**Product:** ball screw linear axis, size 60, 600 mm stroke, supplied without a motor

**Who needs it**
- Builders of assembly, test and handling machines. They fit the axis into their own frames and add their own motor, brake and switches.
- They want one ready-aligned unit in place of separately aligned guides and screws.

**Performance**
- Stroke 600 mm, 12 mm per motor turn, up to 0.7 m/s
- Repeatability ±0.02 mm
- Payload 20 kg, horizontal or lifted slowly; thrust 200 N
- Full thrust from a motor giving 0.8 N m
- At the load face, one at a time: 1,800 N up or down, 600 N sideways, 29.1 N m roll, 31.8 N m pitch
- 5,000 km of running at each of these loads
- Users home against the end of travel with up to 300 N. Their limit switches prevent crashes.

**Size, mass, environment**
- Load face at most 80 mm above the mounting face
- At most 880 mm long, with everything that reaches into the motor kit
- At most 5.5 kg
- Indoor use, IP40 at every slide position, no regreasing

**Must fit**
- Existing frame clamps and switch holders: body 60 x 60 mm; each side has a 3.7 mm groove centred 6.1 mm above the base and a 4.9 mm groove at 38.5 mm
- Existing motor kits: 42 mm centring diameter standing 3 mm out, 32 mm opening, four M4 threads on a 48 mm circle, and half of a size 14 curved-jaw coupling, 30 mm across, with jaw tips 27 mm beyond the motor face
- Existing fixtures: four M5 threads at 48 x 61 mm, two seats for 7 mm locating sleeves, 48 mm apart across the travel and 7.5 mm off the middle on opposite sides

**Business**
- 5,000 a year
- Works cost at most €280, for a selling price near €650

---

**What the loads ask for**

At 12 mm a turn, 0.7 m/s is 3,500 rpm. A lifted 20 kg weighs 196 N and the slide adds about 5 N, so a thrust of 200 N would leave nothing for acceleration. I therefore rate the axis at 220 N. That needs 220 x 12 / 2π = 420 N mm, or 0.47 N m at 90% efficiency. I allow 0.25 N m for the drag of nut, bearings, blocks and strip, so the motor must give 0.72 N m. There is no reducer.

The guide has the harder job. Roll is the worst of the rated moments, and a sideways force at the load face adds roll of its own. That second part grows with the height of the face, so I keep the stack low.

**Stacking guide and screw in 60 mm**

Two rails side by side would carry roll easily, but each needs a seat milled true to the other, and the cost aim speaks against that. One rail of ordinary 12 mm width puts the ball rows half as far apart as a 24 mm wide one. The balls then carry twice the load in roll, for an eighth of the life. I choose one wide rail, 24 x 8.5 mm, with two long blocks 60 mm apart.

Each block is rated 7.1 kN at 50 km and 88 N m in roll, so 1 N m counts as about 81 N. For blocks set close together I keep 81% of the rating, 5,750 N. Half of 29.1 N m is then 1,170 N a block, and the life is 50 x (5,750 / 1,170)³ = 5,900 km.

The screw goes straight above the rail. The rail seat is 10.5 mm above the base and the blocks add 14 mm. The nut's flange has flats 28 mm apart, so it needs 14 mm below the axis, and I leave 1.5 mm under it. That puts the screw 40 mm above the base.

**A screw that must not whirl**

The screw is 12 mm across with a 10 mm root. With the slide at the far end, 682 mm lies free between bearing and nut. If the nut counts only as a pin, the screw whirls at about 4,050 rpm. With the slide at the drive end I estimate 4,400 rpm. A 10 mm screw with an 8 mm root would whirl near 3,240 rpm, below top speed. A rolled screw serves the price better than a ground one.

A double-row angular contact bearing, 8 x 22 x 11, holds the screw both ways in the drive cap. A threaded ring clamps it, and the same ring centres the motor kit. Fixing the far end too would set the steel screw against the aluminium body: 12e-6 x 30 K x 732 mm is 0.26 mm. So a 626 bearing slides in the end cap.

The nut sits at the far end of the slide. At the drive end of the stroke 82 mm of free screw still lies between it and the stiff bearing, which softens the effect of any misalignment. Two 3 mm dowels at each end of the profile locate the caps, one in a hole and one in a slot. Their holes are reamed in a jig that rests on the rail seat, so the bearings follow the rail and nobody aligns them by hand.

**Closing the slot**

The slide has to reach out of the body through a slot, and IP40 keeps out a 1 mm wire. Bellows that fold to a sixth need 120 mm at each end. Even after using the free length beside the slide, they add some 185 mm and break the 880 mm limit.

I use a fixed stainless strip, 36 x 0.1 mm, over a 26.2 mm slot. Two magnetic strips hold it down. Inside the slide it climbs 10.2 mm over two acetal bars of radius 75 and is laid down by two acetal deflectors of radius 45. Bending at the tighter radius gives 190,000 x 0.1 / 90 = 211 MPa, which hard-rolled 301 stands repeatedly.

The slide therefore has a 24 mm neck through the slot, with wings under the strip that carry a pad on each side. The pads stand 73 mm above the base. A snap-on cover fills the space between them and holds the deflectors.

**Pieces and how they are made**

A body milled from bar would start as 60 x 60 x 743 mm x 2.7e-6 = 7.2 kg of aluminium, of which about 2.1 kg would stay. The cost aim rules that out. I extrude a hollow 6063 section with all grooves and screw ports in it, then mill only its ends and the rail seat. The extruded surface is not true enough for the rail, so the seat gets 1 mm of depth and a datum edge.

Caps and slide could be milled from bar. If a casting die costs €20,000 and serves for five years, it adds €0.80 to each of 25,000 pieces, less than the milling it saves. So they are die-cast in A380, with draft and cored pockets, and machined only at their seats, bores and holes. The strip clamps are zinc castings with their screw seats cast to size. Cover, bars, deflectors and the two rubber buffers are moulded, and the cover strip is bought slit to width and notched in a die. Ring, hub and spacer are turned from bar.

Screw, nut, rail, blocks, bearings, dowels, magnets and screws are bought. The bearings, nut and blocks come sealed and greased. There are no cables or hoses. Two magnets in the slide serve the user's switches in the side grooves.

**Getting it together**

Dowels, magnetic strips and rail go into the profile first. The blocks are held against a milled shoulder under the slide while their screws are tightened, which lines them up before they meet the rail. Screw, nut, buffers and floating bearing complete the carriage, which runs onto the rail from the open end. Then come the drive cap with its bearing and ring, the spacer and hub, and the end cap. The strip is laid on last, under the cover and the two clamps. For service, the cover and clamps come off and the strip lifts away without opening the drive.

**Check against the brief**

- **Stroke and lead:** met at nominal size, 600 mm from buffer to buffer, with no reserve, and 12 mm a turn. The body must still grow by the tolerances.
- **Speed:** missed by the usual rule, and still to be tested. The lowest whirling speed is about 4,050 rpm if the fixed bearing holds the screw rigidly, so 3,500 rpm leaves only 14% in hand. The rule asks for 20%, which allows 3,240 rpm. The screw needs a root of at least 10.8 mm, which is not in the model yet.
- **Repeatability:** to be tested.
- **Thrust and motor:** met by calculation, 220 N at 0.72 N m, against 200 N at 0.8 N m. The drag is a guess and has to be measured; it may reach 0.33 N m.
- **Payload:** met horizontally, 196 N against 1,800 N, and met by calculation when lifted slowly. 20 kg and the slide weigh about 201 N, so 220 N of thrust leaves 19 N, enough for about 0.9 m/s². Upright, the user also needs a brake, because the screw back-drives.
- **Life at 1,800 N:** met for the guide, 13,000 km.
- **Life in roll:** missed unless the running is free of shocks, and still to be tested. As a pure moment in smooth running the guide reaches 5,900 km, but a load factor of 1.2 for shocks, usual at 0.7 m/s, would cut that to 3,400 km. If the moment comes from 1,212 N on one pad, only about 1,700 km remain. What must follow is given under 600 N sideways.
- **Life in pitch:** met for the guide, about 64,000 km with 530 N on each block.
- **Life at 600 N sideways:** missed. The force acts 56.7 mm above the ball tracks and adds 34 N m of roll, which leaves about 2,000 km. The next wide block does not fit in the profile, so the miss stays open. A third block would give about 4,800 km here and 8,000 km in roll with the factor of 1.2, but its screw, 60 mm longer, would whirl near 3,420 rpm, below top speed. Before release the buyer must say whether 440 N sideways, which puts 1,230 N on each block and gives about 5,100 km, and a pure roll moment, both free of shocks, will do instead. If not, a stronger guide and a stiffer screw have to be worked out, which the model below does not have.
- **Bought ratings:** the block ratings, screw and fixed bearing at 220 N of thrust, the life of ball screw and bearings, and running 5,000 km without regreasing are to be confirmed with the suppliers. Wear of strip, bars and deflectors over that distance has to be tested.
- **Homing at 300 N:** to be tested. I expect a buffer to give about 0.7 mm. A crash with 20 kg at full speed brings at least 4.9 J, more than the roughly 1.6 J that I expect a buffer to take.
- **IP40:** to be tested. The gaps under the wings are 0.5 to 0.7 mm, but the strip lifts the cover's ends and may open 0.94 mm there. If the wire gets in, the cover's foot must come lower.
- **Height:** met, 73 mm.
- **Length:** met, 797.5 mm over the coupling jaws.
- **Mass:** met by estimate, 4.7 to 4.8 kg.
- **Interfaces:** met; body 60 x 60 mm, grooves at 6.1 and 38.5 mm, ring 42 mm and 3 mm out with a 32 mm opening, M4 circle 48 mm, 30 mm hub with jaw tips at 27 mm, M5 threads at 48 x 61 mm, sleeve seats 7.5 mm off the middle.
- **Works cost:** not costed. The single rail, rolled screw, extruded body and near-finished castings serve it, but quotes must be added up against €280 before release.

The slide's neck is the other weak spot. With wings 8 mm thick at their middle I estimate a peak near 120 MPa in roll, or 132 MPa if the load comes in through two corner screws, against a fatigue strength of 138 MPa. A break would drop the load, so I make the wings 9 mm thick there. Bending stress falls with the square of the thickness, which leaves about 120 x (8 / 9)² = 95 MPa, or 104 MPa through two corner screws. There is room only upward, so the extra millimetre also lifts the strip and the load face, and takes 440 N sideways from about 5,300 km to 5,100 km. The middle of the wings freezes last, so I will cut up the first castings to look for pores, and before release a fatigue test in roll must prove the wings.

design.py (build123d, millimetres) builds the pieces and their assembly, and ends with product, the parts list, where each made piece names the folder of its shop programs. Its other words: bodies: what moves as one, the first standing still; joins: how the copies of a body hold; joints: a tree, each at 0 in the pose drawn; flexible: thin and springy; stops: copies that meet at the end of a range; couples: gears, screws, belts and cables; order: each copy with the way it comes from, and how far; show: about six seconds of the product at work; stands: false if it is held, hung or bolted down; mounted: what a wall, door or bench holds; bends: pressed aside as the other moves; carries: the load of its use; yearly: how many are made in a year; spec: the ratings, loads, sizes and flows of such a product; tools: tool points with their payload; unit: two parts of one bought reducer or screw. Part 1 of 2:

FILE: design.py
"""Ball screw linear axis, size 60, 600 mm stroke, 12 mm lead, sold without a motor."""

from math import cos, radians, sin, tan

from build123d import *


# The axis runs along y from the motor face. Heights are measured from the screw's centre line.
STROKE = 600
LEAD = 12
AXIS_HEIGHT = 40
SLIDE_POSITION = 260  # from the drive end of the stroke
LEAD_IN = 0.3
DRAFT = 1.5
CORE_DRAFT = 2
FINE_DRAFT = 1
CAST_STOCK = 0.3
ROOT_R = 0.7
DRILL_POINT = 118

# ISO metric threads by size
PITCH = {2: 0.4, 3: 0.5, 4: 0.7, 5: 0.8, 36: 1.5}
TAP_DRILL = {2: 1.6, 3: 2.5, 4: 3.3, 5: 4.2, 36: 34.5}
CLEARANCE = {2: 2.4, 3: 3.4, 4: 4.5}

# Profile
PROFILE_W = 60
DEAD_LENGTH = 143  # taken up by the carriage and the bearing bosses
PROFILE_L = STROKE + DEAD_LENGTH
PROFILE_R = 1
BOTTOM = -AXIS_HEIGHT
TOP = BOTTOM + PROFILE_W
RECESS_W, RECESS_DEPTH = 36, 0.25
GROOVE_W, GROOVE_EDGE = 3.7, 6.1
GROOVE_DEPTH = 3
SENSOR_W, SENSOR_Z = 4.9, -1.5
SENSOR_DEPTH, SENSOR_FLARE = 2.5, 0.8  # dovetail for the switch holders
SLOT_W, SLOT_R = 26.2, 0.8
LIP_UNDER = 15.5
WALL_X, SENSOR_WALL_X, PORT_WALL_X = 26.5, 25, 21  # inner faces of the side walls
UPPER_PORT_FOOT, SENSOR_WALL_FOOT, LOWER_PORT_HEAD = 9, -7, -22.5  # where these faces step
FLOOR_Z, FLOOR_R, PLINTH_W = -35.5, 4, 28
PORT_MOUTH, PORT_THREAD = 60, 13
SEAT_Z, SEAT_DEPTH, SEAT_PLAY = -29.5, 1, 0.2  # milled rail seat, datum edge on -x
MAGNET_STRIP_W, MAGNET_STRIP_H, MAGNET_STRIP_X, MAGNET_STRIP_PLAY, GLUE_LINE = 3, 2, 16, 0.3, 0.05

# Two ISO 2338 m6 dowels in each end of the profile put the cap's bearing in line with the rail seat
PIN_D, PIN_L, PIN_SUNK, PIN_X, PIN_Z = 3, 10, 6, 23, -36
PIN_GRIP, PIN_PLAY, PIN_SLOT, PIN_REACH = 0.02, 0.02, 0.6, 4.5  # pressed into the profile; the cap has one hole and one slot
CAP_PINS = [(side * PIN_X, PIN_Z) for side in (-1, 1)]
REAM_STOCK, REAM_RUN_OUT = 0.2, 0.6

# Guide: wide size 12 rail with two long caged-ball blocks, SRS12WN
# Each block is rated C 7.1 kN at 50 km, C0 7.1 kN and 88 N m static in roll: the pair bears the axis's roll moment for over 5000 km.
RAIL_W, RAIL_H, RAIL_PITCH, RAIL_END = 24, 8.5, 40, 10
RAIL_HOLES = (PROFILE_L - 2 * RAIL_END) // RAIL_PITCH + 1
RAIL_L = RAIL_PITCH * (RAIL_HOLES - 1) + 2 * RAIL_END
RAIL_SEAT_D, RAIL_SEAT_DEPTH, RAIL_THREAD, RAIL_DRILL = 8, 4.5, 7.1, 8.2
TRACK_Z, TRACK_R = 5.8, 1.2
GUIDE_PLAY = 0.03  # the balls of blocks and bearings are drawn as this gap
BLOCK_W, BLOCK_L, BLOCK_STEEL_L, BLOCK_H, BLOCK_GAP = 40, 59.5, 45.9, 14, 3
BLOCK_HOLES_X, BLOCK_HOLES_Y, BLOCK_THREAD = 28, 28, 3.5
BLOCK_SPACING = 60
BLOCK_TOP = SEAT_Z + BLOCK_H

# Caps
CAP_W, CAP_H, CAP_R, CAP_DRAFT, CAP_EDGE = 59, 69, 1.8, 1.2, 0.3
CAP_Z = BOTTOM + 0.5 + CAP_H / 2
DRIVE_CAP_T, END_CAP_T = 19, 8.5
CAP_SCREW_X, CAP_SCREW_ROWS = 24, (12.5, -26)
CAP_SCREWS = [(side * CAP_SCREW_X, z) for z in CAP_SCREW_ROWS for side in (-1, 1)]
CAP_SEAT_D, CAP_SEAT_DEPTH = 8.5, 3.3
CAP_WALL, POCKET_R, DRIVE_POCKET_DEPTH, END_POCKET_DEPTH = 3, 1.4, 14, 5.5
POCKET_X, POCKET_FOOT = CAP_W / 2 - CAP_WALL, CAP_Z - CAP_H / 2 + CAP_WALL
FIELD_W, FIELD_FOOT, FIELD_R, FIELD_DEPTH = 40, -26.5, 2, 0.3  # left as cast, below the milled rim that seats on the profile
PIN_CORE_D = 2.5
DRIVE_POCKETS = [
    [(1.2, POCKET_FOOT), (18, POCKET_FOOT), (21, -33), (POCKET_X, -33), (POCKET_X, -29.7), (21, -29.7), (18, -31), (1.2, -31)],
    [(5.5, -28.5), (19, -28.5), (19, -23), (13.5, -17), (5.5, -21)],
    [(21, -21), (POCKET_X, -21), (POCKET_X, -5), (21, -5), (15.7, -15)],
    [(4.5, 21.5), (12.3, 21.5), (12.3, 26.5), (4.5, 26.5)],
]
CORNER_POCKET = [(14.3, 17.2), (19.9, 14), (19.9, 26.5), (14.3, 26.5)]  # deeper, behind the drive cap's strip clamp
DRIVE_PINS = [(0, -22.5, 5, 7), (22.5, -0.5, 5, 7), (22, 6.3, 5, DRIVE_POCKET_DEPTH)]  # core pins: x, z, diameter, depth
END_PINS = [(0, 15.8, 4, END_POCKET_DEPTH)]
END_POCKETS = [
    [(1.2, POCKET_FOOT), (19, POCKET_FOOT), (19, -31), (1.2, -31)],
    [(5.5, -28.5), (19, -28.5), (19, -23), (9, -12), (1.2, -13.5), (1.2, -24.5), (5.5, -24.5)],
    [(21, -21), (POCKET_X, -21), (POCKET_X, 7.5), (12.5, 7.5), (13.5, 0), (11, -10)],
    [(10, 10), (19, 10), (19, 14.5), (3, 14.5)],
]
MOTOR_PCD = 48
MOTOR_THREAD, MOTOR_DRILL, MOTOR_CORE_D = 7, 9, 3
DRIVE_BOSS_L, DRIVE_BOSS_D, END_BOSS_L, END_BOSS_D = 10.5, 29, 5, 26
PILOT_DEPTH, RING_BORE_DEPTH, SHOULDER_D = 3, 16, 18.5
RING_THREAD_DEPTH, UNDERCUT_D = 10, 36.3  # the tap's lead and the ring's last turns run out into a DIN 76-C undercut
FLOAT_SEAT_DEPTH = 8.5
EAR_W, EAR_T, EAR_L, CAP_PLAY = 4.8, 4.8, 5, 0.3  # two ears enter the profile's slot and take the clamp screws
EAR_X = SLOT_W / 2 - CAP_PLAY - EAR_W / 2

# Cover strip and its clamps
STRIP_W = 36
STRIP_T, STRIP_TUCK, STRIP_PLAY = 0.1, 0.8, 0.3  # slit strip with rounded edges
NOTCH_W, NOTCH_L = 2.6, 4.6  # open notches for the clamp screws let the strip be pulled flat
STRIP_Z = TOP - RECESS_DEPTH
CREST_FLAT, CREST_R, FOOT_R, HUMP_ANGLE, HUMP_STRAIGHT = 0.5, 75, 45, 20, 8.5  # its way through the slide is close to its free bend
HUMP_RISE = (CREST_R + FOOT_R + STRIP_T) * (1 - cos(radians(HUMP_ANGLE))) + HUMP_STRAIGHT * sin(radians(HUMP_ANGLE))
HUMP_END = CREST_FLAT / 2 + (CREST_R + FOOT_R + STRIP_T) * sin(radians(HUMP_ANGLE)) + HUMP_STRAIGHT * cos(radians(HUMP_ANGLE))
HUMP_TOP = STRIP_Z + HUMP_RISE
RAMP_R, RAMP_ANGLE, RAMP_START = 100, 2, 5.5  # its ends rise out of the bed onto the ears
RAMP_STRAIGHT = (RECESS_DEPTH - (2 * RAMP_R + STRIP_T) * (1 - cos(radians(RAMP_ANGLE)))) / sin(radians(RAMP_ANGLE))
RAMP_END = RAMP_START + (2 * RAMP_R + STRIP_T) * sin(radians(RAMP_ANGLE)) + RAMP_STRAIGHT * cos(radians(RAMP_ANGLE))
CLAMP_W, CLAMP_TOP, CLAMP_NOSE, CLAMP_OVERHANG = 40, 30.1, 7, 5
CLAMP_R = (CLAMP_W**2 / 4 + CLAMP_NOSE**2) / (2 * CLAMP_NOSE)
CLAMP_EDGE, CLAMP_CORNER = 0.4, 0.8
CLAMP_PARTING = CLAMP_TOP - CLAMP_EDGE - 0.1
CLAMP_SCREW_X, CLAMP_SCREW_Y, CLAMP_SEAT_D = 10.8, 2, 4.2
CLAMP_SCREWS = [(side * CLAMP_SCREW_X, CLAMP_SCREW_Y) for side in (-1, 1)]
CLAMP_SEAT_DEPTH, CLAMP_SCREW_L, CLAMP_WALL = 2.4, 12, 1.8
CLAMP_SOLE, CLAMP_RELIEF = TOP + STRIP_T, 0.5  # only two feet bear on the strip, right over the ears
CLAMP_POCKETS = [
    [(-7.5, 3), (7.5, 3), (7.5, -4.2), (0, -5.1), (-7.5, -4.2)],
    *[[(side * 14, 3), (side * 18, 3), (side * 18, 0.6), (side * 14, -1.8)] for side in (-1, 1)],
]

# Bearing ring
RING_D, RING_BORE, RING_PROUD = 42, 32, 3
PIN_HOLE_D, PIN_HOLE_PCD = 3, 37
PIN_HOLE_DEPTH = 2.5
RING_PLAY, RING_THREAD, RING_RELIEF_D, RING_RELIEF_W = 0.04, 36, 33.8, 2.5
RING_COLLAR_L, RING_NOSE_D, RING_NOSE_L = 5.6, 21.6, 2.5
RING_RECESS_DEPTH, RING_STEP_D, RING_STEP_DEPTH = 4.6, 28, 12

# Coupling hub: mates with a size 14 curved-jaw spider
HUB_D, HUB_FACE, HUB_SLIT = 30, 15.5, 1
HUB_L = 16.5
JAWS, JAW_L, JAW_INNER, JAW_INNER_W, JAW_OUTER_W = 3, 11.5, 9, 3.3, 9.9
JAW_FLANK_R, JAW_RUN_OUT, JAW_CHAMFER, JAW_ROOT_R = 10, 12, 1.1, 0.4
HUB_MOUTH_D, HUB_SEAT_D = 10, 7.6
HUB_MOUTH_DEPTH, HUB_SEAT_DEPTH, HUB_BORE_DEPTH = 2.5, 4.3, 9.5
PINCH_X, PINCH_SEAT = -10, 4.3
PINCH_Z, PINCH_NOTCH_W = 8.5, 7.6

# Bearings, bore x outside x width
FIXED_BEARING = (8, 22, 11)
FLOAT_BEARING = (6, 19, 6)
FIXED_INNER_D, FLOAT_INNER_D = 12.5, 10.2
FIXED_Y = 15.5
SPACER_D, SPACER_BORE = 12, 8.1
SPACER_L = FIXED_Y + HUB_FACE - HUB_L
RING_L = RING_PROUD + FIXED_Y
CLIP_D, CLIP_OUTER_D, CLIP_T = 4, 9, 0.7

# Ball screw and nut
SCREW_D, SCREW_ROOT_D, SCREW_STARTS, BALL_TRACK_R = 12, 10, 2, 1.45
SHOULDER_Y = FIXED_Y + FIXED_BEARING[2]
FLOAT_Y = DRIVE_CAP_T + PROFILE_L - END_BOSS_L + 1
TAIL_NECK = 2
SCREW_TURNS = int((FLOAT_Y - SHOULDER_Y - 2 * TAIL_NECK) // LEAD)
JOURNAL_L, JOURNAL_PLAY, JOURNAL_THREAD, TAIL_L = 34.5, 0.02, 13, 8.5
NUT_D, NUT_L, NUT_PLAY = 24, 30, 0.02
FLANGE_D, FLANGE_FLATS, FLANGE_T, FLANGE_PCD, FLANGE_ANGLE = 40, 28, 10, 32, 30
FLANGE_HOLES = [(i * FLANGE_PCD / 2 * cos(radians(FLANGE_ANGLE)), k * FLANGE_PCD / 2 * sin(radians(FLANGE_ANGLE))) for i in (-1, 1) for k in (-1, 1)]
SPIGOT_D, SPIGOT_L = 18, 4  # the nut's end cap stands out of its flange and carries a buffer
BUFFER_D, BUFFER_L, BUFFER_EDGE, BUFFER_STRETCH, BUFFER_BEAD = 24, 8, 0.5, 0.8, 0.25

# Slide
PAD_TOP, PAD_X, PAD_W, PAD_L, PAD_R = 33, 24, 7.4, 72, 1
PAYLOAD_PITCH, SLEEVE_Y, SLEEVE_BOSS_D = 61, 7.5, 8.4
SLEEVE_D, SLEEVE_DEPTH, DOWEL_D, DOWEL_DEPTH = 7, 1.6, 4, 5
CORNER_HOLES = [(i * PAD_X, k * PAYLOAD_PITCH / 2) for i in (-1, 1) for k in (-1, 1)]
SLEEVE_HOLES = [(i * PAD_X, i * SLEEVE_Y) for i in (-1, 1)]
DOWEL_HOLES = [(i * PAD_X, 0) for i in (-1, 1)]
FLAG_PAD_X, FLAG_PAD_L, FLAG_PAD_TOP = 29.8, 38, 26.2
FLAG_PITCH, FLAG_Z, FLAG_THREAD, FLAG_DRILL = 31, 23.7, 5, 6.5
NUT_FACE = 53.5  # the nut sits at the far end, well away from the stiff fixed bearing
BUFFER_SEATS = (DRIVE_BOSS_L + END_BOSS_L + 2 * BUFFER_L + NUT_FACE + FLANGE_T - DEAD_LENGTH, NUT_FACE + FLANGE_T)
BODY_END, BASE_END, TUBE_D = -40.5, -47.8, 21  # toward the motor
COLLAR_D, COLLAR_L = 25, 1  # backs the buffer's whole face, and falls away to the tube clear of the block screws' ways
BODY_W, BODY_TOP, BASE_TOP, SHELF_TOP, ARCH_W, NECK_W, NECK_R = 37, 12.5, -11, -11.9, 21.5, 24, 2.2
DATUM_W, DATUM_H = 3, 2.5  # the milled shoulder that both blocks bear on, on the side of the rail's datum edge
ARCH_END, ARCH = 17, [(37, 19), (27, 22.4)]  # top of the frame under the strip
INNER_WINDOW, INNER_WINDOW_TOP = (3, 20.5), 17.8
OUTER_WINDOWS, OUTER_WINDOW_TOPS, WINDOW_R = [(-26, -36.5), (26, 47.2)], (17, 13.5), 2
WING_L, WING_GAP, WING_R = 57, 0.5, 1.5
WING_UNDER = 20.2  # its draft leaves 0.7 above the profile at the sides, which a 1 mm wire can't pass
STEP_Y, STEP_Z = 29, 21.9  # under the pads' ends the die's parting steps up over the arch
CATCH_X, CATCH_Y, CATCH_Z = 27, 25, 22.4  # four notches in the pads' lower outer edges take the cover's barbs
CATCH_L, CATCH_R, CATCH_FLARE = 4.5, 0.5, 10
BLOCK_SCREWS = [(i * BLOCK_HOLES_X / 2, (k * BLOCK_SPACING + n * BLOCK_HOLES_Y) / 2) for i in (-1, 1) for k in (-1, 1) for n in (-1, 1)]
BLOCK_SCREW_SEAT, BLOCK_SCREW_ACCESS = BLOCK_TOP + 3, 6
NUT_BORE_DEPTH, SCREW_WAY_D = NUT_L + 1, 14.5
MAGNET_D, MAGNET_T, MAGNET_POCKET_D, MAGNET_X, MAGNET_BOSS_D, MAGNET_CORE = 6, 3, 6.1, 23, 10.5, 11
BAR_X, BAR_W, BAR_L, BAR_FOOT, BAR_TROUGH = 5, 3, 44, 25.1, 15.6
PEG_D, PEG_L, PEG_Y = 2, 2.5, 8
PEG_GRIP, PEG_RIBS, PEG_RIB_R, PEG_RIB_GRIP = 0.04, 6, 0.25, 0.2  # crush ribs take up the scatter of peg and hole
PEG_FLANK, PEG_WAIST_R = 30, 0.6  # one peg of each pair is a diamond, which takes up the scatter of their distance

# Slide cover and deflectors
COVER_W, COVER_L, NOSE_W, NOSE_L = 58.4, 87, 41, 92.5
COVER_TOP, COVER_FOOT, COVER_FLAT, COVER_SLOPE = 32.3, 20.5, 77, 11
COVER_R, COVER_EDGE, NOSE_R, NOSE_EDGE, COVER_DRAFT = 0.8, 0.4, 1.3, 1.1, 0.6
COVER_WALL, COVER_ROOF, COVER_PLAY = 1.2, 1.5, 0.3
BARB, BARB_L, BARB_PLAY = 0.7, 3, 0.05  # on the free length of the skirts, which spring aside as the cover goes on
OVERTRAVEL = 0.35  # the cover can be pushed so far past its catch; the strip lifts it back
BARB_TOP = CATCH_Z - BARB_PLAY
DEFLECTOR_L, DEFLECTOR_W, DEFLECTOR_TOP, DEFLECTOR_EDGE, DEFLECTOR_WALL, DEFLECTOR_SOLE = 37, 8, 25.3, 1, 1.3, 1.8
DEFLECTOR_Y, DEFLECTOR_PLAY = 39.5, 0.04  # its sole ends where the strip still slopes, and so stays clear of the profile
POST_Y = 40.5  # off the deflector's middle, so that this fits one way only
POST_X, POST_D, POST_RIB_L, POST_RIB_T, POST_BOSS_D = 10, 2.3, 4.4, 0.8, 4.8

# Screw heads: diameter, height, size of the socket
CAP_SCREW_HEAD = (7, 3.1, 3.95)  # ISO 14580 M4, T20
HUB_SCREW_HEAD = (7, 4, 3.95)  # ISO 14579 M4, T20
SOCKET_HEAD = {2: (3.8, 2, 1.5), 3: (5.5, 3, 2.5), 4: (7, 4, 3)}  # ISO 4762
DRIVE_SCREW_L, END_SCREW_L, HUB_SCREW_L, PINCH_SCREW_L, RAIL_SCREW_L, BLOCK_SCREW_L, NUT_SCREW_L = 25, 16, 12, 12, 10, 6, 16

# Places along the axis
PROFILE_END = DRIVE_CAP_T + PROFILE_L
MIDDLE_Y = DRIVE_CAP_T + PROFILE_L / 2
SLIDE_Y = DRIVE_CAP_T + DRIVE_BOSS_L + BUFFER_L - BUFFER_SEATS[0] + SLIDE_POSITION
RAIL_SCREWS = [(k - (RAIL_HOLES - 1) / 2) * RAIL_PITCH for k in range(RAIL_HOLES)]
STRIP_ENDS = (DRIVE_CAP_T - STRIP_TUCK - SLIDE_Y, PROFILE_END + STRIP_TUCK - SLIDE_Y)
STRIP_TAB = STRIP_TUCK + RAMP_START
STRIP_WAY = [  # after the tab at the drive end: each bend's angle and radius, and the flat that follows it
    (-RAMP_ANGLE, RAMP_R, RAMP_STRAIGHT), (RAMP_ANGLE, RAMP_R, SLIDE_Y - HUMP_END - DRIVE_CAP_T - RAMP_END),
    (HUMP_ANGLE, FOOT_R, HUMP_STRAIGHT), (-HUMP_ANGLE, CREST_R, CREST_FLAT), (-HUMP_ANGLE, CREST_R, HUMP_STRAIGHT),
    (HUMP_ANGLE, FOOT_R, PROFILE_END - RAMP_END - SLIDE_Y - HUMP_END),
    (RAMP_ANGLE, RAMP_R, RAMP_STRAIGHT), (-RAMP_ANGLE, RAMP_R, STRIP_TAB),
]

UPRIGHT = (Align.CENTER, Align.CENTER, Align.MIN)
HANGING = (Align.CENTER, Align.CENTER, Align.MAX)


def slope(length, degrees):
    return length * tan(radians(degrees))


def outline(corners, plane=Plane.XY):
    """A polygon through (u, v) or (u, v, corner radius)."""
    with BuildSketch(plane) as sketch:
        with BuildLine():
            FilletPolyline([c[:2] for c in corners], radius=[c[2] if len(c) > 2 else 0 for c in corners], close=True)
        make_face()
    return sketch.sketch


def both_sides(half):
    """The corners of a symmetric outline from those of its right half."""
    return [*half, *[(-c[0], *c[1:]) for c in reversed(half)]]


def oblong(plane, centre, width, height, radius=0):
    u, v = centre
    return outline([(u + i * width / 2, v + k * height / 2, radius) for i, k in ((-1, -1), (1, -1), (1, 1), (-1, 1))], plane)


def drafted(sketch, length, degrees, both=False):
    """An extrusion that narrows by degrees of draft, or widens if these are negative."""
    base = Plane(sketch.faces()[0])
    base = base if length > 0 else -base
    with BuildPart() as prisms:
        for face in sketch.faces():
            with BuildPart() as prism:
                extrude(face, abs(length), dir=base.z_dir)
                draft([f for f in prism.faces() if abs(f.normal_at().dot(base.z_dir)) < 0.5], base, degrees)
        if both:
            mirror(about=base)
    return prisms.part


def turned(corners):
    """The half section (radius, z) of a round piece."""
    return outline(corners, Plane.XZ)


def sleeve(bore, outside, length, edge=LEAD_IN):
    """The half section of a ring with all four edges broken."""
    a, b = bore / 2, outside / 2
    return turned([(a + edge, 0), (b - edge, 0), (b, edge), (b, length - edge), (b - edge, length), (a + edge, length), (a, length - edge), (a, edge)])


def drilled(steps, mouth=0.0, point=True):
    """A hole down from z = 0 through steps of (diameter, depth), with a countersunk mouth and the drill's point."""
    corners, top = [(0, 0)], 0
    if mouth:
        corners.append((steps[0][0] / 2 + mouth, 0))
        top = mouth
    for d, depth in steps:
        corners += [(d / 2, -top), (d / 2, -depth)]
        top = depth
    corners.append((0, -top - (slope(steps[-1][0] / 2, 90 - DRILL_POINT / 2) if point else 0)))
    with BuildPart() as hole:
        revolve(turned(corners), Axis.Z)
    return hole.part


def tapped(size, thread, drill):
    return drilled([(size, thread), (TAP_DRILL[size], drill)], mouth=0.2)


def reamed(d, depth):
    """A blind hole for a dowel, which stops where the reamer did."""
    return drilled([(d, depth), (round(d - REAM_STOCK, 1), depth + REAM_RUN_OUT)], mouth=LEAD_IN)


def profile_section(seat_stock=0.0):
    """The extruded section, with seat_stock left in the rail seat."""
    side, edge, step = PROFILE_W / 2, 0.4, RECESS_DEPTH
    middle, flank = (TOP + BOTTOM) / 2, PROFILE_W / 2 - RECESS_DEPTH
    low, high = BOTTOM + GROOVE_EDGE - GROOVE_W / 2, BOTTOM + GROOVE_EDGE + GROOVE_W / 2
    near, far = side - GROOVE_EDGE - GROOVE_W / 2, side - GROOVE_EDGE + GROOVE_W / 2
    magnet, bed = (MAGNET_STRIP_W + MAGNET_STRIP_PLAY) / 2, STRIP_Z - MAGNET_STRIP_H - MAGNET_STRIP_PLAY
    strip = STRIP_W / 2 + STRIP_PLAY
    half = [
        # underside and side, with the clamping groove and the sensor groove
        (RECESS_W / 2 - step, BOTTOM + step), (RECESS_W / 2, BOTTOM), (side, BOTTOM, PROFILE_R),
        (side, low, edge), (side - GROOVE_DEPTH, low, edge), (side - GROOVE_DEPTH, high, edge), (side, high, edge),
        (side, middle - RECESS_W / 2), (flank, middle - RECESS_W / 2 + step),
        (flank, SENSOR_Z - SENSOR_W / 2, edge), (flank - SENSOR_DEPTH, SENSOR_Z - SENSOR_W / 2 - SENSOR_FLARE, edge),
        (flank - SENSOR_DEPTH, SENSOR_Z + SENSOR_W / 2 + SENSOR_FLARE, edge), (flank, SENSOR_Z + SENSOR_W / 2, edge),
        (flank, middle + RECESS_W / 2 - step), (side, middle + RECESS_W / 2), (side, TOP, PROFILE_R),
        # top, with its clamping groove, the strip's bed and the magnet groove
        (far, TOP, edge), (far, TOP - GROOVE_DEPTH, edge), (near, TOP - GROOVE_DEPTH, edge), (near, TOP, edge),
        (strip + step, TOP), (strip, STRIP_Z),
        (MAGNET_STRIP_X + magnet, STRIP_Z), (MAGNET_STRIP_X + magnet, bed), (MAGNET_STRIP_X - magnet, bed), (MAGNET_STRIP_X - magnet, STRIP_Z),
        # inside, from the slot down to the rail's plinth
        (SLOT_W / 2, STRIP_Z, SLOT_R), (SLOT_W / 2, LIP_UNDER, 1), (PORT_WALL_X, LIP_UNDER, edge), (PORT_WALL_X, UPPER_PORT_FOOT, 1),
        (SENSOR_WALL_X, UPPER_PORT_FOOT - 1, 2), (SENSOR_WALL_X, SENSOR_WALL_FOOT, 2), (WALL_X, SENSOR_WALL_FOOT - 1.5, 2),
        (WALL_X, LOWER_PORT_HEAD + 1, 2), (PORT_WALL_X, LOWER_PORT_HEAD, 1), (PORT_WALL_X, FLOOR_Z, FLOOR_R),
        (PLINTH_W / 2, FLOOR_Z, 2), (PLINTH_W / 2, SEAT_Z + SEAT_DEPTH, edge),
    ]
    mouth = CAP_SCREW_X - PORT_WALL_X + 0.2
    with BuildSketch(Plane.XZ) as section:
        add(outline(both_sides(half)))
        with Locations((SEAT_PLAY / 2, SEAT_Z + seat_stock)):
            Rectangle(RAIL_W + SEAT_PLAY - 2 * seat_stock, 2 * SEAT_DEPTH, align=(Align.CENTER, Align.MIN), mode=Mode.SUBTRACT)
        # screw ports, open toward the inside
        for x, z in CAP_SCREWS:
            with Locations(Location((x, z), 180 if x > 0 else 0)):
                Circle(TAP_DRILL[4] / 2, mode=Mode.SUBTRACT)
                Polygon((0, 0), (mouth, -slope(mouth, PORT_MOUTH / 2)), (mouth, slope(mouth, PORT_MOUTH / 2)), align=None, mode=Mode.SUBTRACT)
    return section.sketch


def make_profile():
    with BuildPart() as profile:
        extrude(profile_section(), PROFILE_L / 2, both=True)
        with Locations([(0, y, SEAT_Z) for y in RAIL_SCREWS]):
            add(tapped(4, RAIL_THREAD, RAIL_DRILL), mode=Mode.SUBTRACT)
        with Locations(Plane.XZ.offset(PROFILE_L / 2), Plane.XZ.offset(-PROFILE_L / 2).rotated((0, 0, 180))):
            with Locations(CAP_SCREWS):
                Cylinder(4 / 2, PORT_THREAD, align=HANGING, mode=Mode.SUBTRACT)
            with Locations(CAP_PINS):
                add(reamed(PIN_D - PIN_GRIP, PIN_SUNK), mode=Mode.SUBTRACT)
    return profile.part


def cap_pockets(pockets, depth):
    """Cored pockets in a cap's inner face, from those of its right half."""
    with BuildPart() as cores:
        for corners in pockets:
            add(drafted(outline([(x, z, POCKET_R) for x, z in corners], Plane.XZ.offset(-CAST_STOCK)), depth + CAST_STOCK, CORE_DRAFT))
        fillet(cores.edges().group_by(Axis.Y)[0], ROOT_R)
        mirror(about=Plane.YZ)
    return cores.part


def clamp_recess():
    with BuildPart() as recess:
        with BuildSketch(Plane((0, -FIELD_DEPTH, TOP)).rotated((-CORE_DRAFT, 0, 0))):
            with Locations((0, CLAMP_R - CLAMP_NOSE + FIELD_DEPTH)):
                Circle(CLAMP_R + CAP_PLAY)
        extrude(amount=CAP_H / 4, dir=(0, 0, 1))
    return recess.part


def ear_threads():
    return [Pos(x, y, TOP) * drilled([(2, EAR_T)], mouth=0.1) for x, y in CLAMP_SCREWS]


def cap_field():
    return oblong(Plane.XZ.offset(FIELD_DEPTH), (0, FIELD_FOOT + CAP_H / 2), FIELD_W, CAP_H, FIELD_R)


def cap_casting(thickness, boss_d, boss_l, pockets, pocket_depth, pins):
    """What both caps share as cast. The rim that seats on the profile is milled to y = 0, the body lies toward -y."""
    rim, field = Plane.XZ.offset(-CAST_STOCK), Plane.XZ.offset(FIELD_DEPTH)
    with BuildPart() as ears:
        for side in (-1, 1):
            add(drafted(oblong(field, (side * EAR_X, TOP), EAR_W, 2 * EAR_T, ROOT_R), -EAR_L - FIELD_DEPTH, CORE_DRAFT))
        split(bisect_by=Plane.XY.offset(TOP), keep=Keep.BOTTOM)
    with BuildPart() as cap:
        add(drafted(oblong(rim, (0, CAP_Z), CAP_W, CAP_H, CAP_R), thickness + CAST_STOCK, CAP_DRAFT))
        add(drafted(cap_field(), -FIELD_DEPTH - CAST_STOCK, -CORE_DRAFT), mode=Mode.SUBTRACT)
        add(cap_pockets(pockets, pocket_depth), mode=Mode.SUBTRACT)
        for x, z, d, depth in [*pins, (PIN_X, PIN_Z, PIN_CORE_D, PIN_REACH)]:
            with Locations(rim):
                with Locations((-x, z), (x, z)):
                    Cone(d / 2, d / 2 - slope(depth + CAST_STOCK, CORE_DRAFT), depth + CAST_STOCK, align=UPRIGHT, mode=Mode.SUBTRACT)
        # bowed recess for the strip clamp, and the ears that it is screwed to
        add(clamp_recess(), mode=Mode.SUBTRACT)
        add(ears.part)
        # bearing boss, which is also the end stop
        with Locations(-field):
            Cone(boss_d / 2, boss_d / 2 - slope(boss_l + FIELD_DEPTH, DRAFT), boss_l + FIELD_DEPTH, align=UPRIGHT)
    return cap.part


def cap_seat_cuts():
    """What is machined off a cap to seat it: the stock on its rim, and the hole and the slot for the dowels."""
    with BuildPart() as stock:
        with BuildSketch(Plane.XZ):
            with Locations((0, CAP_Z)):
                Rectangle(CAP_W + 2, CAP_H + 2)
                Rectangle(FIELD_W - 2 * FIELD_R - 2, CAP_H + 2, mode=Mode.SUBTRACT)
            with Locations((0, FIELD_FOOT + 1)):
                Rectangle(CAP_W, CAP_H / 2, align=(Align.CENTER, Align.MAX))
        extrude(amount=-2 * CAST_STOCK)
    seat, width = Plane.XZ.rotated((0, 0, 180)), PIN_D + PIN_PLAY
    with BuildPart() as slot:
        with BuildSketch(seat):
            with Locations(CAP_PINS[1]):
                SlotCenterToCenter(PIN_SLOT, width)
        extrude(amount=-PIN_REACH)
    with BuildPart() as lead_in:
        with BuildSketch(seat.offset(-LEAD_IN)):
            with Locations(CAP_PINS[1]):
                SlotCenterToCenter(PIN_SLOT, width)
        extrude(amount=LEAD_IN, taper=-45)
    return [stock.part, slot.part, lead_in.part, seat * Pos(*CAP_PINS[0]) * reamed(width, PIN_REACH)]


def drive_cap_casting():
    face = DRIVE_CAP_T + CAST_STOCK
    with BuildPart() as cap:
        add(cap_casting(face, DRIVE_BOSS_D, DRIVE_BOSS_L, DRIVE_POCKETS, DRIVE_POCKET_DEPTH, DRIVE_PINS))
        add(cap_pockets([CORNER_POCKET], face - CAP_WALL), mode=Mode.SUBTRACT)
        # cored leads for the motor threads
        with Locations(Plane.XZ.offset(face)):
            with PolarLocations(MOTOR_PCD / 2, 4):
                Cone(MOTOR_CORE_D / 2 - slope(MOTOR_THREAD, CORE_DRAFT), MOTOR_CORE_D / 2, MOTOR_THREAD, align=HANGING, mode=Mode.SUBTRACT)
        # stepped core for the ring and the bearing, with stock for boring
        steps, top = [(0, 0)], 0
        for d, depth in ((RING_D, PILOT_DEPTH), (TAP_DRILL[RING_THREAD], RING_BORE_DEPTH), (FIXED_BEARING[1], SHOULDER_Y)):
            steps += [(d / 2 - CAST_STOCK, -top), (d / 2 - CAST_STOCK - slope(depth - top, CORE_DRAFT), -depth)]
            top = depth
        end = face + DRIVE_BOSS_L
        steps += [(SHOULDER_D / 2, -top), (SHOULDER_D / 2 + slope(end - top, CORE_DRAFT), -end), (0, -end)]
        revolve(Plane.XZ.offset(face) * turned(steps), Axis.Y, mode=Mode.SUBTRACT)
        # core pins for the screw holes meet half way
        with Locations(Plane.XZ.offset(face / 2), Plane.XZ.offset(face / 2).rotated((0, 0, 180))):
            with Locations(CAP_SCREWS):
                reach = face / 2 + CAST_STOCK
                Cone(TAP_DRILL[4] / 2, TAP_DRILL[4] / 2 + slope(reach, CORE_DRAFT), reach, align=UPRIGHT, mode=Mode.SUBTRACT)
    return cap.part


def make_drive_cap():
    face = Plane.XZ.offset(DRIVE_CAP_T)
    with BuildPart() as cap:
        add(drive_cap_casting())
        add(cap_seat_cuts(), mode=Mode.SUBTRACT)
        split(bisect_by=face, keep=Keep.BOTTOM)
        chamfer(cap.faces().sort_by(Axis.Y)[0].outer_wire().edges(), CAP_EDGE)
        with Locations(face):
            bores = [(RING_D, PILOT_DEPTH), (RING_THREAD, RING_THREAD_DEPTH), (UNDERCUT_D, RING_BORE_DEPTH)]
            add(drilled(bores, mouth=0.1, point=False), mode=Mode.SUBTRACT)
            with Locations((0, 0, -RING_BORE_DEPTH)):
                add(drilled([(FIXED_BEARING[1], SHOULDER_Y - RING_BORE_DEPTH)], mouth=LEAD_IN, point=False), mode=Mode.SUBTRACT)
            # motor kit threads
            with PolarLocations(MOTOR_PCD / 2, 4):
                add(tapped(4, MOTOR_THREAD, MOTOR_DRILL), mode=Mode.SUBTRACT)
            with Locations(CAP_SCREWS):
                CounterBoreHole(CLEARANCE[4] / 2, CAP_SEAT_D / 2, CAP_SEAT_DEPTH, DRIVE_CAP_T)
        add(ear_threads(), mode=Mode.SUBTRACT)
    return cap.part


def end_cap_casting():
    depth = END_BOSS_L + END_CAP_T - CAP_WALL
    with BuildPart() as cap:
        add(cap_casting(END_CAP_T, END_BOSS_D, END_BOSS_L, END_POCKETS, END_POCKET_DEPTH, END_PINS))
        chamfer(cap.faces().sort_by(Axis.Y)[0].outer_wire().edges(), CAP_EDGE)
        with Locations(Plane.ZX.offset(END_BOSS_L)):
            mouth = FLOAT_BEARING[1] / 2 - CAST_STOCK
            Cone(mouth - slope(depth, CORE_DRAFT), mouth, depth, align=HANGING, mode=Mode.SUBTRACT)
        # screw seats and holes are cast to size
        shank = END_CAP_T - CAP_SEAT_DEPTH
        with Locations(Plane.XZ.offset(shank)):
            with Locations(CAP_SCREWS):
                Cone(CAP_SEAT_D / 2 - slope(CAP_SEAT_DEPTH, 2 * CORE_DRAFT), CAP_SEAT_D / 2, CAP_SEAT_DEPTH, align=UPRIGHT, mode=Mode.SUBTRACT)
                Cone(CLEARANCE[4] / 2 + slope(shank + CAST_STOCK, CORE_DRAFT), CLEARANCE[4] / 2, shank + CAST_STOCK, align=HANGING, mode=Mode.SUBTRACT)
    return cap.part


def make_end_cap():
    with BuildPart() as cap:
        add(end_cap_casting())
        add(cap_seat_cuts(), mode=Mode.SUBTRACT)
        with Locations(Plane.ZX.offset(END_BOSS_L)):
            add(drilled([(FLOAT_BEARING[1], FLOAT_SEAT_DEPTH)], mouth=LEAD_IN, point=False), mode=Mode.SUBTRACT)
        add(ear_threads(), mode=Mode.SUBTRACT)
    return cap.part


def make_strip_clamp():
    """In the cap's coordinates: a bowed block, cored from below, whose two feet pinch the strip on the ears."""
    waist, foot, seat = CLAMP_PARTING, CLAMP_SOLE + CLAMP_RELIEF, CLAMP_TOP - CLAMP_SEAT_DEPTH
    with BuildSketch(Plane.XY.offset(waist)) as plan:
        with BuildLine():
            Polyline((CLAMP_W / 2, 0), (CLAMP_W / 2, CLAMP_OVERHANG), (-CLAMP_W / 2, CLAMP_OVERHANG), (-CLAMP_W / 2, 0))
            ThreePointArc((-CLAMP_W / 2, 0), (0, -CLAMP_NOSE), (CLAMP_W / 2, 0))
        make_face()
        fillet(plan.vertices(), CLAMP_CORNER)
    with BuildPart() as clamp:
        extrude(plan.sketch, CLAMP_TOP - waist)
        fillet(clamp.edges().group_by(Axis.Z)[-1], CLAMP_EDGE)
        add(drafted(plan.sketch, foot - waist, FINE_DRAFT))
        with BuildSketch(Plane.XY.offset(foot)):
            with Locations([(side * EAR_X, CLAMP_SCREW_Y + 0.3) for side in (-1, 1)]):
                RectangleRounded(EAR_W, EAR_L - 0.4, ROOT_R)
        extrude(amount=-CLAMP_RELIEF)
        with BuildPart(mode=Mode.SUBTRACT) as cores:
            for corners in CLAMP_POCKETS:
                add(drafted(outline([(x, y, 1) for x, y in corners], Plane.XY.offset(foot)), CLAMP_TOP - CLAMP_WALL - foot, CORE_DRAFT))
            fillet(cores.edges().group_by(Axis.Z)[-1], CLAMP_EDGE)
        # screw seats and holes are cast to size
        with Locations([(x, y, seat) for x, y in CLAMP_SCREWS]):
            Cone(CLAMP_SEAT_D / 2 - slope(CLAMP_SEAT_DEPTH, FINE_DRAFT), CLAMP_SEAT_D / 2, CLAMP_SEAT_DEPTH, align=UPRIGHT, mode=Mode.SUBTRACT)
            Cone(CLEARANCE[2] / 2 + slope(seat - CLAMP_SOLE, FINE_DRAFT), CLEARANCE[2] / 2, seat - CLAMP_SOLE, align=HANGING, mode=Mode.SUBTRACT)
    return clamp.part


def make_bearing_ring():
    """The motor's centring ring, which also clamps the fixed bearing. Its face is z = 0."""
    collar, thread, relief, edge = (RING_D - RING_PLAY) / 2, RING_THREAD / 2, RING_RELIEF_D / 2, LEAD_IN
    start, shoulder = RING_COLLAR_L + RING_RELIEF_W, RING_L - RING_NOSE_L
    section = [
        (RING_BORE / 2, 0), (collar - edge, 0), (collar, -edge), (collar, edge - RING_COLLAR_L), (collar - edge, -RING_COLLAR_L),
        (relief, -RING_COLLAR_L), (relief, -start), (thread, relief - thread - start), (thread, thread - relief - shoulder), (relief, -shoulder),
        (RING_NOSE_D / 2, -shoulder), (RING_NOSE_D / 2, -RING_L), (SHOULDER_D / 2, -RING_L), (SHOULDER_D / 2, -RING_STEP_DEPTH),
        (RING_STEP_D / 2, -RING_STEP_DEPTH), (RING_STEP_D / 2, -RING_RECESS_DEPTH), (RING_BORE / 2, -RING_RECESS_DEPTH),
    ]
    with BuildPart() as ring:
        revolve(turned(section), Axis.Z)
        with PolarLocations(PIN_HOLE_PCD / 2, 4):
            add(drilled([(PIN_HOLE_D, PIN_HOLE_DEPTH)]), mode=Mode.SUBTRACT)
    return ring.part


def jaw_outline():
    """The corners of the jaw on +x, running out past the rim: inner face, end of the hollow flank, and that flank's centre."""
    inner, rim = Vector(JAW_INNER, JAW_INNER_W / 2), Vector((HUB_D**2 - JAW_OUTER_W**2) ** 0.5 / 2, JAW_OUTER_W / 2)
    chord = rim - inner
    centre = (inner + rim) / 2 + chord.normalized().rotate(Axis.Z, 90) * (JAW_FLANK_R**2 - chord.length**2 / 4) ** 0.5
    return inner, centre + (rim - centre).rotate(Axis.Z, JAW_RUN_OUT), centre


def make_coupling_hub():
    """The face between the jaws is z = 0."""
    inner, outer, _ = jaw_outline()
    r, edge = HUB_D / 2, LEAD_IN
    with BuildSketch() as jaw:
        with BuildLine():
            flank = RadiusArc(inner, outer, -JAW_FLANK_R)
            mirror(flank, Plane.XZ)
            Line(inner, (inner.X, -inner.Y))
            Polyline(outer, (outer.X + 3, outer.Y), (outer.X + 3, -outer.Y), (outer.X, -outer.Y))
        make_face()
    with BuildPart() as hub:
        Cylinder(HUB_D, HUB_L, align=HANGING)
        with BuildSketch():
            with PolarLocations(0, JAWS, start_angle=-90):
                add(jaw.sketch)
        extrude(amount=JAW_L)
        chamfer(hub.edges().group_by(Axis.Z)[-1], JAW_CHAMFER)
        fillet([e for wire in hub.faces().filter_by(Plane.XY).sort_by(Axis.Z)[1].inner_wires() for e in wire.edges()], JAW_ROOT_R)
        revolve(turned([(0, -HUB_L), (r - edge, -HUB_L), (r, edge - HUB_L), (r, JAW_L - JAW_CHAMFER), (r - JAW_CHAMFER - 1, JAW_L + 1), (0, JAW_L + 1)]), Axis.Z, mode=Mode.INTERSECT)
        # seat of the central screw, and the bore for the journal
        add(drilled([(HUB_MOUTH_D, HUB_MOUTH_DEPTH), (HUB_SEAT_D, HUB_SEAT_DEPTH), (CLEARANCE[4], HUB_L)]), mode=Mode.SUBTRACT)
        with Locations(Location((0, 0, -HUB_L), (180, 0, 0))):
            add(drilled([(FIXED_BEARING[0], HUB_BORE_DEPTH)], mouth=LEAD_IN, point=False), mode=Mode.SUBTRACT)
        # slit, and the notch, hole and thread of the screw that closes it
        Box(HUB_D, HUB_SLIT, 4 * HUB_L, align=(Align.MAX, Align.CENTER, Align.CENTER), mode=Mode.SUBTRACT)
        seat = Plane((PINCH_X, PINCH_SEAT, -PINCH_Z), x_dir=(1, 0, 0), z_dir=(0, 1, 0))
        with BuildSketch(seat):
            SlotCenterPoint((-HUB_D / 4, 0), (0, 0), PINCH_NOTCH_W)
        extrude(amount=HUB_D, mode=Mode.SUBTRACT)
        with Locations(seat):
            add(drilled([(CLEARANCE[4], PINCH_SEAT), (4, HUB_D)]), mode=Mode.SUBTRACT)
    return hub.part


def make_spacer():
    with BuildPart() as spacer:
        revolve(sleeve(SPACER_BORE, SPACER_D, SPACER_L), Axis.Z)
    return spacer.part


def make_buffer():
    """Stretched over a spigot, which the bead in its bore grips."""
    bore, bead = SPIGOT_D - BUFFER_STRETCH, SPIGOT_L / 2
    with BuildPart() as buffer:
        revolve(sleeve(bore, BUFFER_D, BUFFER_L, BUFFER_EDGE), Axis.Z)
        revolve(turned([(bore / 2, bead - 1), (bore / 2, bead + 1), (bore / 2 - BUFFER_BEAD, bead)]), Axis.Z)
    return buffer.part


def under_wings():
    """The room under the slide's wings and pads, with the notches for the cover's barbs. It opens toward both sides."""
    side = outline(both_sides([(PAD_L, BOTTOM), (PAD_L, STEP_Z), (STEP_Y + 0.8, STEP_Z), (STEP_Y, WING_UNDER)]), Plane.YZ)
    notch = both_sides([(CATCH_L / 2 + slope(CATCH_Z - WING_UNDER, CATCH_FLARE), WING_UNDER), (CATCH_L / 2, CATCH_Z, CATCH_R)])
    with BuildPart() as room:
        for y in (-CATCH_Y, CATCH_Y):
            floor = Plane.YZ.shift_origin((0, y, 0)).offset(CATCH_X)
            add(drafted(outline(notch, floor), PROFILE_W - CATCH_X, -FINE_DRAFT))
        mirror(about=Plane.YZ)
        add(drafted(side, PROFILE_W, -FINE_DRAFT, both=True))
    return room.part


def under_base():
    """The room for the guide blocks as cast. It opens toward +x, away from the datum shoulder."""
    wall, seat, far = CAST_STOCK - BLOCK_W / 2, BLOCK_TOP - CAST_STOCK, 2 * PROFILE_W
    roof = [(x, seat + slope(x - BODY_W / 2, FINE_DRAFT)) for x in (wall, far)]
    with BuildPart() as room:
        extrude(outline([(wall, -far), (far, -far), roof[1], roof[0]], Plane.XZ), far, both=True)
    return room.part


def pad_outlines(plane, play=0.0):
    """The two mounting pads from above, each swelling round its sleeve seat."""
    with BuildSketch(plane) as pads:
        with Locations(DOWEL_HOLES):
            RectangleRounded(PAD_W + 2 * play, PAD_L + 2 * play, PAD_R + play)
        with Locations(SLEEVE_HOLES):
            Circle(SLEEVE_BOSS_D / 2 + play / 2)
    return pads.sketch


def slide_cores():
    """What the two end cores of the die leave free: the nut's seat and the way for the screw."""
    face, floor, rib, far = NUT_FACE + 1, NUT_FACE - NUT_BORE_DEPTH, OUTER_WINDOWS[0][0] - 2, BUFFER_SEATS[0] - SPIGOT_L
    nut, way = NUT_D / 2 - CAST_STOCK, SCREW_WAY_D / 2
    head = [(0, face), (nut, face), (nut - slope(face - floor, DRAFT), floor), (way + slope(floor - rib, DRAFT), floor), (way, rib), (0, rib)]
    tail = [(0, rib - 4), (way - slope(rib - 4 - far, DRAFT), rib - 4), (way, far), (0, far)]
    cores = []
    for section in (head, tail):
        with BuildPart() as core:
            revolve(outline(section), Axis.Y)
        cores.append(core.part)
    return cores

def slide_wings():
    """The wings, their two pads, and the neck that carries them through the profile's slot."""
    root = WING_UNDER + slope(NECK_W / 2, FINE_DRAFT)
    r, pad = CREST_R - WING_GAP, PAD_X - PAD_W / 2 + 0.1
    with BuildPart() as beside_neck:
        add(under_wings())
        Box(NECK_W, 4 * PAD_L, 4 * PAD_L, mode=Mode.SUBTRACT)
    with BuildPart() as wings:
        # their top follows the strip's crest and blends into the pads
        section = both_sides([(pad, r, WING_R), (pad, r + 2 * WING_R), (PAD_X, r + 2 * WING_R), (PAD_X, r / 2)])
        centre = (0, 0, HUMP_TOP - CREST_R)
        revolve(outline(section, Plane(centre)), Axis(centre, (1, 0, 0)), 180)
        add(drafted(oblong(Plane.XY.offset(BODY_TOP - 1), (0, 0), PROFILE_W, WING_L), PAD_TOP - BODY_TOP, FINE_DRAFT), mode=Mode.INTERSECT)
        add(drafted(pad_outlines(Plane.XY.offset(PAD_TOP + CAST_STOCK)), WING_UNDER - PAD_TOP - 1, -FINE_DRAFT))
        # pads for a switch flag
        with BuildSketch(Plane.XY.offset(WING_UNDER)):
            with Locations([(side * (FLAG_PAD_X - PAD_W / 4), 0) for side in (-1, 1)]):
                Rectangle(PAD_W / 2, FLAG_PAD_L)
        extrude(amount=FLAG_PAD_TOP - WING_UNDER, taper=FINE_DRAFT)
        add(beside_neck.part, mode=Mode.SUBTRACT)
        fillet([e for e in wings.edges().filter_by(Axis.Y) if abs(abs(e.center().X) - NECK_W / 2) < 0.01 and abs(e.center().Z - root) < 0.01], NECK_R)
    return wings.part


def slide_casting():
    """Wings and pads on an arched frame of five bulkheads. The die parts at x = 0, and under the base at the datum shoulder."""
    face = NUT_FACE + CAST_STOCK + slope(BODY_W / 2, DRAFT)
    foot = BLOCK_TOP - DATUM_H - CAST_STOCK - slope(BLOCK_W / 2 + DATUM_W, DRAFT)
    windows = [[(side * INNER_WINDOW[0], INNER_WINDOW_TOP), (side * INNER_WINDOW[1], INNER_WINDOW_TOP)] for side in (-1, 1)]
    windows += [list(zip(ends, OUTER_WINDOW_TOPS)) for ends in OUTER_WINDOWS]
    with BuildPart() as slide:
        add(slide_wings())
        arch = [(BODY_END, foot), (face, foot), (face, ARCH_END, 2), *ARCH, *[(-y, z) for y, z in ARCH[::-1]], (BODY_END, ARCH_END, 2)]
        add(drafted(outline(arch, Plane.YZ), ARCH_W / 2, DRAFT, both=True))
        add(drafted(outline([(BODY_END, foot), (face, foot), (face, BODY_TOP), (BODY_END, BODY_TOP)], Plane.YZ), BODY_W / 2, DRAFT, both=True))
        for (y0, z0), (y1, z1) in windows:
            corners = [(y, z, WINDOW_R) for y, z in ((y0, BASE_TOP), (y1, BASE_TOP), (y1, z1), (y0, z0))]
            add(drafted(outline(corners, Plane.YZ), BODY_W, -DRAFT, both=True), mode=Mode.SUBTRACT)
        # the base runs on as a shelf toward the motor and out to the datum shoulder
        base = outline([(BASE_END, foot), (face, foot), (face, SHELF_TOP), (BASE_END, SHELF_TOP)], Plane.YZ)
        add([drafted(base, BODY_W / 2, DRAFT), drafted(base, -BLOCK_W / 2 - DATUM_W, DRAFT)])
        add(under_base(), mode=Mode.SUBTRACT)
        # trough for the sliding bars
        trough = both_sides([(BAR_TROUGH / 2, BAR_FOOT, WING_R), (BAR_TROUGH / 2 + slope(PAD_TOP - BAR_FOOT, 2 * CORE_DRAFT), PAD_TOP)])
        extrude(outline(trough, Plane.XZ), WING_L, both=True, mode=Mode.SUBTRACT)
        # cored bosses for the switching magnets
        with Locations(Plane.YZ, Plane.YZ.rotated((0, 0, 180))):
            with Locations((0, SENSOR_Z)):
                Cone(MAGNET_BOSS_D / 2 + slope(MAGNET_X, DRAFT), MAGNET_BOSS_D / 2, MAGNET_X, align=UPRIGHT)
            with Locations((0, SENSOR_Z, MAGNET_X)):
                Cone(MAGNET_D / 2 - 0.5 - slope(MAGNET_CORE, CORE_DRAFT), MAGNET_D / 2 - 0.5, MAGNET_CORE, align=HANGING, mode=Mode.SUBTRACT)
        # collar and spigot for the buffer at the drive end
        start, seat, tip = BODY_END + 2, BUFFER_SEATS[0], BUFFER_SEATS[0] - SPIGOT_L
        collar = [(TUBE_D / 2, seat + COLLAR_L + (COLLAR_D - TUBE_D) / 2), (COLLAR_D / 2, seat + COLLAR_L), (COLLAR_D / 2, seat)]
        revolve(outline([(0, start), (TUBE_D / 2, start), *collar, (SPIGOT_D / 2, seat),
                         (SPIGOT_D / 2, tip + LEAD_IN), (SPIGOT_D / 2 - LEAD_IN, tip), (0, tip)]), Axis.Y)
        add(slide_cores(), mode=Mode.SUBTRACT)
    return slide.part


def make_slide():
    nut_face = Plane((0, NUT_FACE, 0), x_dir=(-1, 0, 0), z_dir=(0, 1, 0))
    with BuildPart() as slide:
        add(slide_casting())
        # block seat and datum shoulder, pad tops and nut face are milled
        with Locations((-BLOCK_W / 2, 0, BLOCK_TOP)):
            Box(PROFILE_W, 4 * NUT_FACE, BLOCK_H, align=(Align.MIN, Align.CENTER, Align.MAX), mode=Mode.SUBTRACT)
        split(bisect_by=Plane.XY.offset(BLOCK_TOP - DATUM_H), keep=Keep.TOP)
        split(bisect_by=Plane.XY.offset(PAD_TOP), keep=Keep.BOTTOM)
        split(bisect_by=nut_face, keep=Keep.BOTTOM)
        with Locations(nut_face):
            add(drilled([(NUT_D, NUT_BORE_DEPTH)], mouth=LEAD_IN, point=False), mode=Mode.SUBTRACT)
            with Locations(FLANGE_HOLES):
                add(drilled([(4, NUT_FACE - OUTER_WINDOWS[1][1])], mouth=0.2), mode=Mode.SUBTRACT)
        with Locations(Plane.XY.offset(PAD_TOP)):
            through = PAD_TOP - WING_UNDER
            with Locations(CORNER_HOLES):
                add(drilled([(5, through)], mouth=0.2), mode=Mode.SUBTRACT)
            with Locations(SLEEVE_HOLES):
                add(drilled([(SLEEVE_D, SLEEVE_DEPTH), (5, through)]), mode=Mode.SUBTRACT)
            with Locations(DOWEL_HOLES):
                add(reamed(DOWEL_D, DOWEL_DEPTH), mode=Mode.SUBTRACT)
            with Locations(BLOCK_SCREWS):
                CounterBoreHole(CLEARANCE[3] / 2, BLOCK_SCREW_ACCESS / 2, PAD_TOP - BLOCK_SCREW_SEAT, PAD_TOP - BLOCK_TOP)
        with Locations(Plane.XY.offset(BAR_FOOT)):
            with GridLocations(2 * BAR_X, 2 * PEG_Y, 2, 2):
                add(drilled([(PEG_D, PEG_L + 0.5)]), mode=Mode.SUBTRACT)
        with Locations(Plane.YZ, Plane.YZ.rotated((0, 0, 180))):
            with Locations([(side * FLAG_PITCH / 2, FLAG_Z, FLAG_PAD_X) for side in (-1, 1)]):
                add(tapped(3, FLAG_THREAD, FLAG_DRILL), mode=Mode.SUBTRACT)
            with Locations((0, SENSOR_Z, MAGNET_X)):
                add(drilled([(MAGNET_POCKET_D, MAGNET_T)]), mode=Mode.SUBTRACT)
    return slide.part


def ribbed_peg(length, diamond=False):
    """A peg up from z = 0 for a hole of PEG_D. Its ribs are crushed as it goes in. A diamond has only the two on x, and room along y."""
    r, tip = (PEG_D + PEG_RIB_GRIP) / 2, PEG_D / 2 - LEAD_IN
    with BuildPart() as peg:
        with BuildSketch():
            if diamond:
                point = r - PEG_RIB_R + PEG_RIB_R / sin(radians(PEG_FLANK))
                waist = slope(point, PEG_FLANK)
                add(outline([(point, 0, PEG_RIB_R), (0, waist, PEG_WAIST_R), (-point, 0, PEG_RIB_R), (0, -waist, PEG_WAIST_R)]))
            else:
                Circle((PEG_D + PEG_GRIP) / 2)
                with PolarLocations(r - PEG_RIB_R, PEG_RIBS):
                    Circle(PEG_RIB_R)
        extrude(amount=length)
        revolve(turned([(0, 0), (tip + length, 0), (tip, length), (0, length)]), Axis.Z, mode=Mode.INTERSECT)
    return peg.part


def make_sliding_bar():
    with BuildPart() as bar:
        with BuildSketch(Plane.XY.offset(BAR_FOOT)):
            RectangleRounded(BAR_W, BAR_L, 0.5)
        extrude(amount=HUMP_TOP - BAR_FOOT + 1, taper=FINE_DRAFT)
        with BuildSketch(Plane.YZ):
            with Locations((0, HUMP_TOP - CREST_R)):
                Circle(CREST_R)
        extrude(amount=BAR_W, both=True, mode=Mode.INTERSECT)
        for y in (-PEG_Y, PEG_Y):
            with Locations((0, y, BAR_FOOT)):
                add(ribbed_peg(PEG_L, diamond=y > 0), rotation=(180, 0, 0))
    return bar.part


def cover_block(width, length, top, radius=COVER_R, edge=COVER_EDGE):
    """A drafted block of the cover, whose top falls toward both ends."""
    reach = NOSE_L / 2 + 1
    roof = both_sides([(reach, COVER_FOOT), (reach, top - slope(reach - COVER_FLAT / 2, COVER_SLOPE)), (COVER_FLAT / 2, top, 10)])
    with BuildPart() as block:
        with BuildSketch(Plane.XY.offset(COVER_FOOT)):
            RectangleRounded(width, length, radius)
        extrude(amount=COVER_TOP - COVER_FOOT + 1, taper=COVER_DRAFT)
        extrude(outline(roof, Plane.YZ), COVER_W, both=True, mode=Mode.INTERSECT)
        sides = [face for face in block.faces() if abs(face.normal_at().Z) < 0.1]
        fillet([e for face in sides for e in face.edges() if e.bounding_box().min.Z > COVER_FOOT + 1], edge)
    return block.part


def cover_windows():
    """The windows for the pads. They reach down to the barbs, whose tops they form."""
    return drafted(pad_outlines(Plane.XY.offset(BARB_TOP), COVER_PLAY), COVER_TOP - BARB_TOP + 1, -COVER_DRAFT)


def cover_notches():
    """The notches in the skirts, which stop on the flag pads."""
    end = FLAG_PAD_L / 2 + COVER_PLAY
    with BuildPart() as notches:
        extrude(outline(both_sides([(end + 0.2, COVER_FOOT), (end, FLAG_PAD_TOP + OVERTRAVEL, 0.3)]), Plane.YZ), COVER_W, both=True)
    return notches.part


def make_slide_cover():
    roof, skirt = COVER_TOP - COVER_ROOF, COVER_W / 2 - COVER_WALL
    post = roof + COVER_ROOF / 2 - slope(POST_Y - COVER_FLAT / 2, COVER_SLOPE) - DEFLECTOR_TOP
    with BuildPart() as cover:
        add(cover_block(COVER_W, COVER_L, COVER_TOP))
        add(cover_block(NOSE_W, NOSE_L, COVER_TOP, NOSE_R, NOSE_EDGE))
        add(cover_block(COVER_W - 2 * COVER_WALL, COVER_L - 2 * COVER_WALL, roof), mode=Mode.SUBTRACT)
        add(cover_block(NOSE_W - 2 * COVER_WALL, NOSE_L - 2 * COVER_WALL, roof), mode=Mode.SUBTRACT)
        # barbs that catch in the notches of the pads
        for side in (-1, 1):
            barb = [(skirt + 0.3, COVER_FOOT), (skirt, COVER_FOOT), (skirt - BARB, BARB_TOP - 0.4), (skirt - BARB + 0.02, BARB_TOP), (skirt + 0.3, BARB_TOP)]
            for y in (-CATCH_Y, CATCH_Y):
                extrude(outline([(side * x, z) for x, z in barb], Plane.XZ.offset(y)), BARB_L / 2, both=True)
        add(cover_windows(), mode=Mode.SUBTRACT)
        add(cover_notches(), mode=Mode.SUBTRACT)
        # posts, whose ribs bear on the deflectors and whose pegs are pressed into them: a round one locates each, a diamond keeps it square
        for x, y in [(i * POST_X, k * POST_Y) for i in (-1, 1) for k in (-1, 1)]:
            add(drafted(oblong(Plane.XY.offset(DEFLECTOR_TOP), (x, y), POST_RIB_L, POST_RIB_T), post, -COVER_DRAFT))
            with Locations((x, y, DEFLECTOR_TOP)):
                Cone(POST_D / 2, POST_D / 2 + slope(post, COVER_DRAFT), post, align=UPRIGHT)
                add(ribbed_peg(PEG_L, diamond=x * y > 0), rotation=(180, 0, 90))
    return cover.part


def above_strip(gap):
    """All that lies gap or more above the bend at the strip's foot."""
    with BuildPart() as room:
        with BuildSketch(Plane.YZ):
            with Locations(Location((HUMP_END, STRIP_Z + STRIP_T + FOOT_R), 90)):
                Circle(FOOT_R - gap)
        extrude(amount=DEFLECTOR_L, both=True)
    return room.part
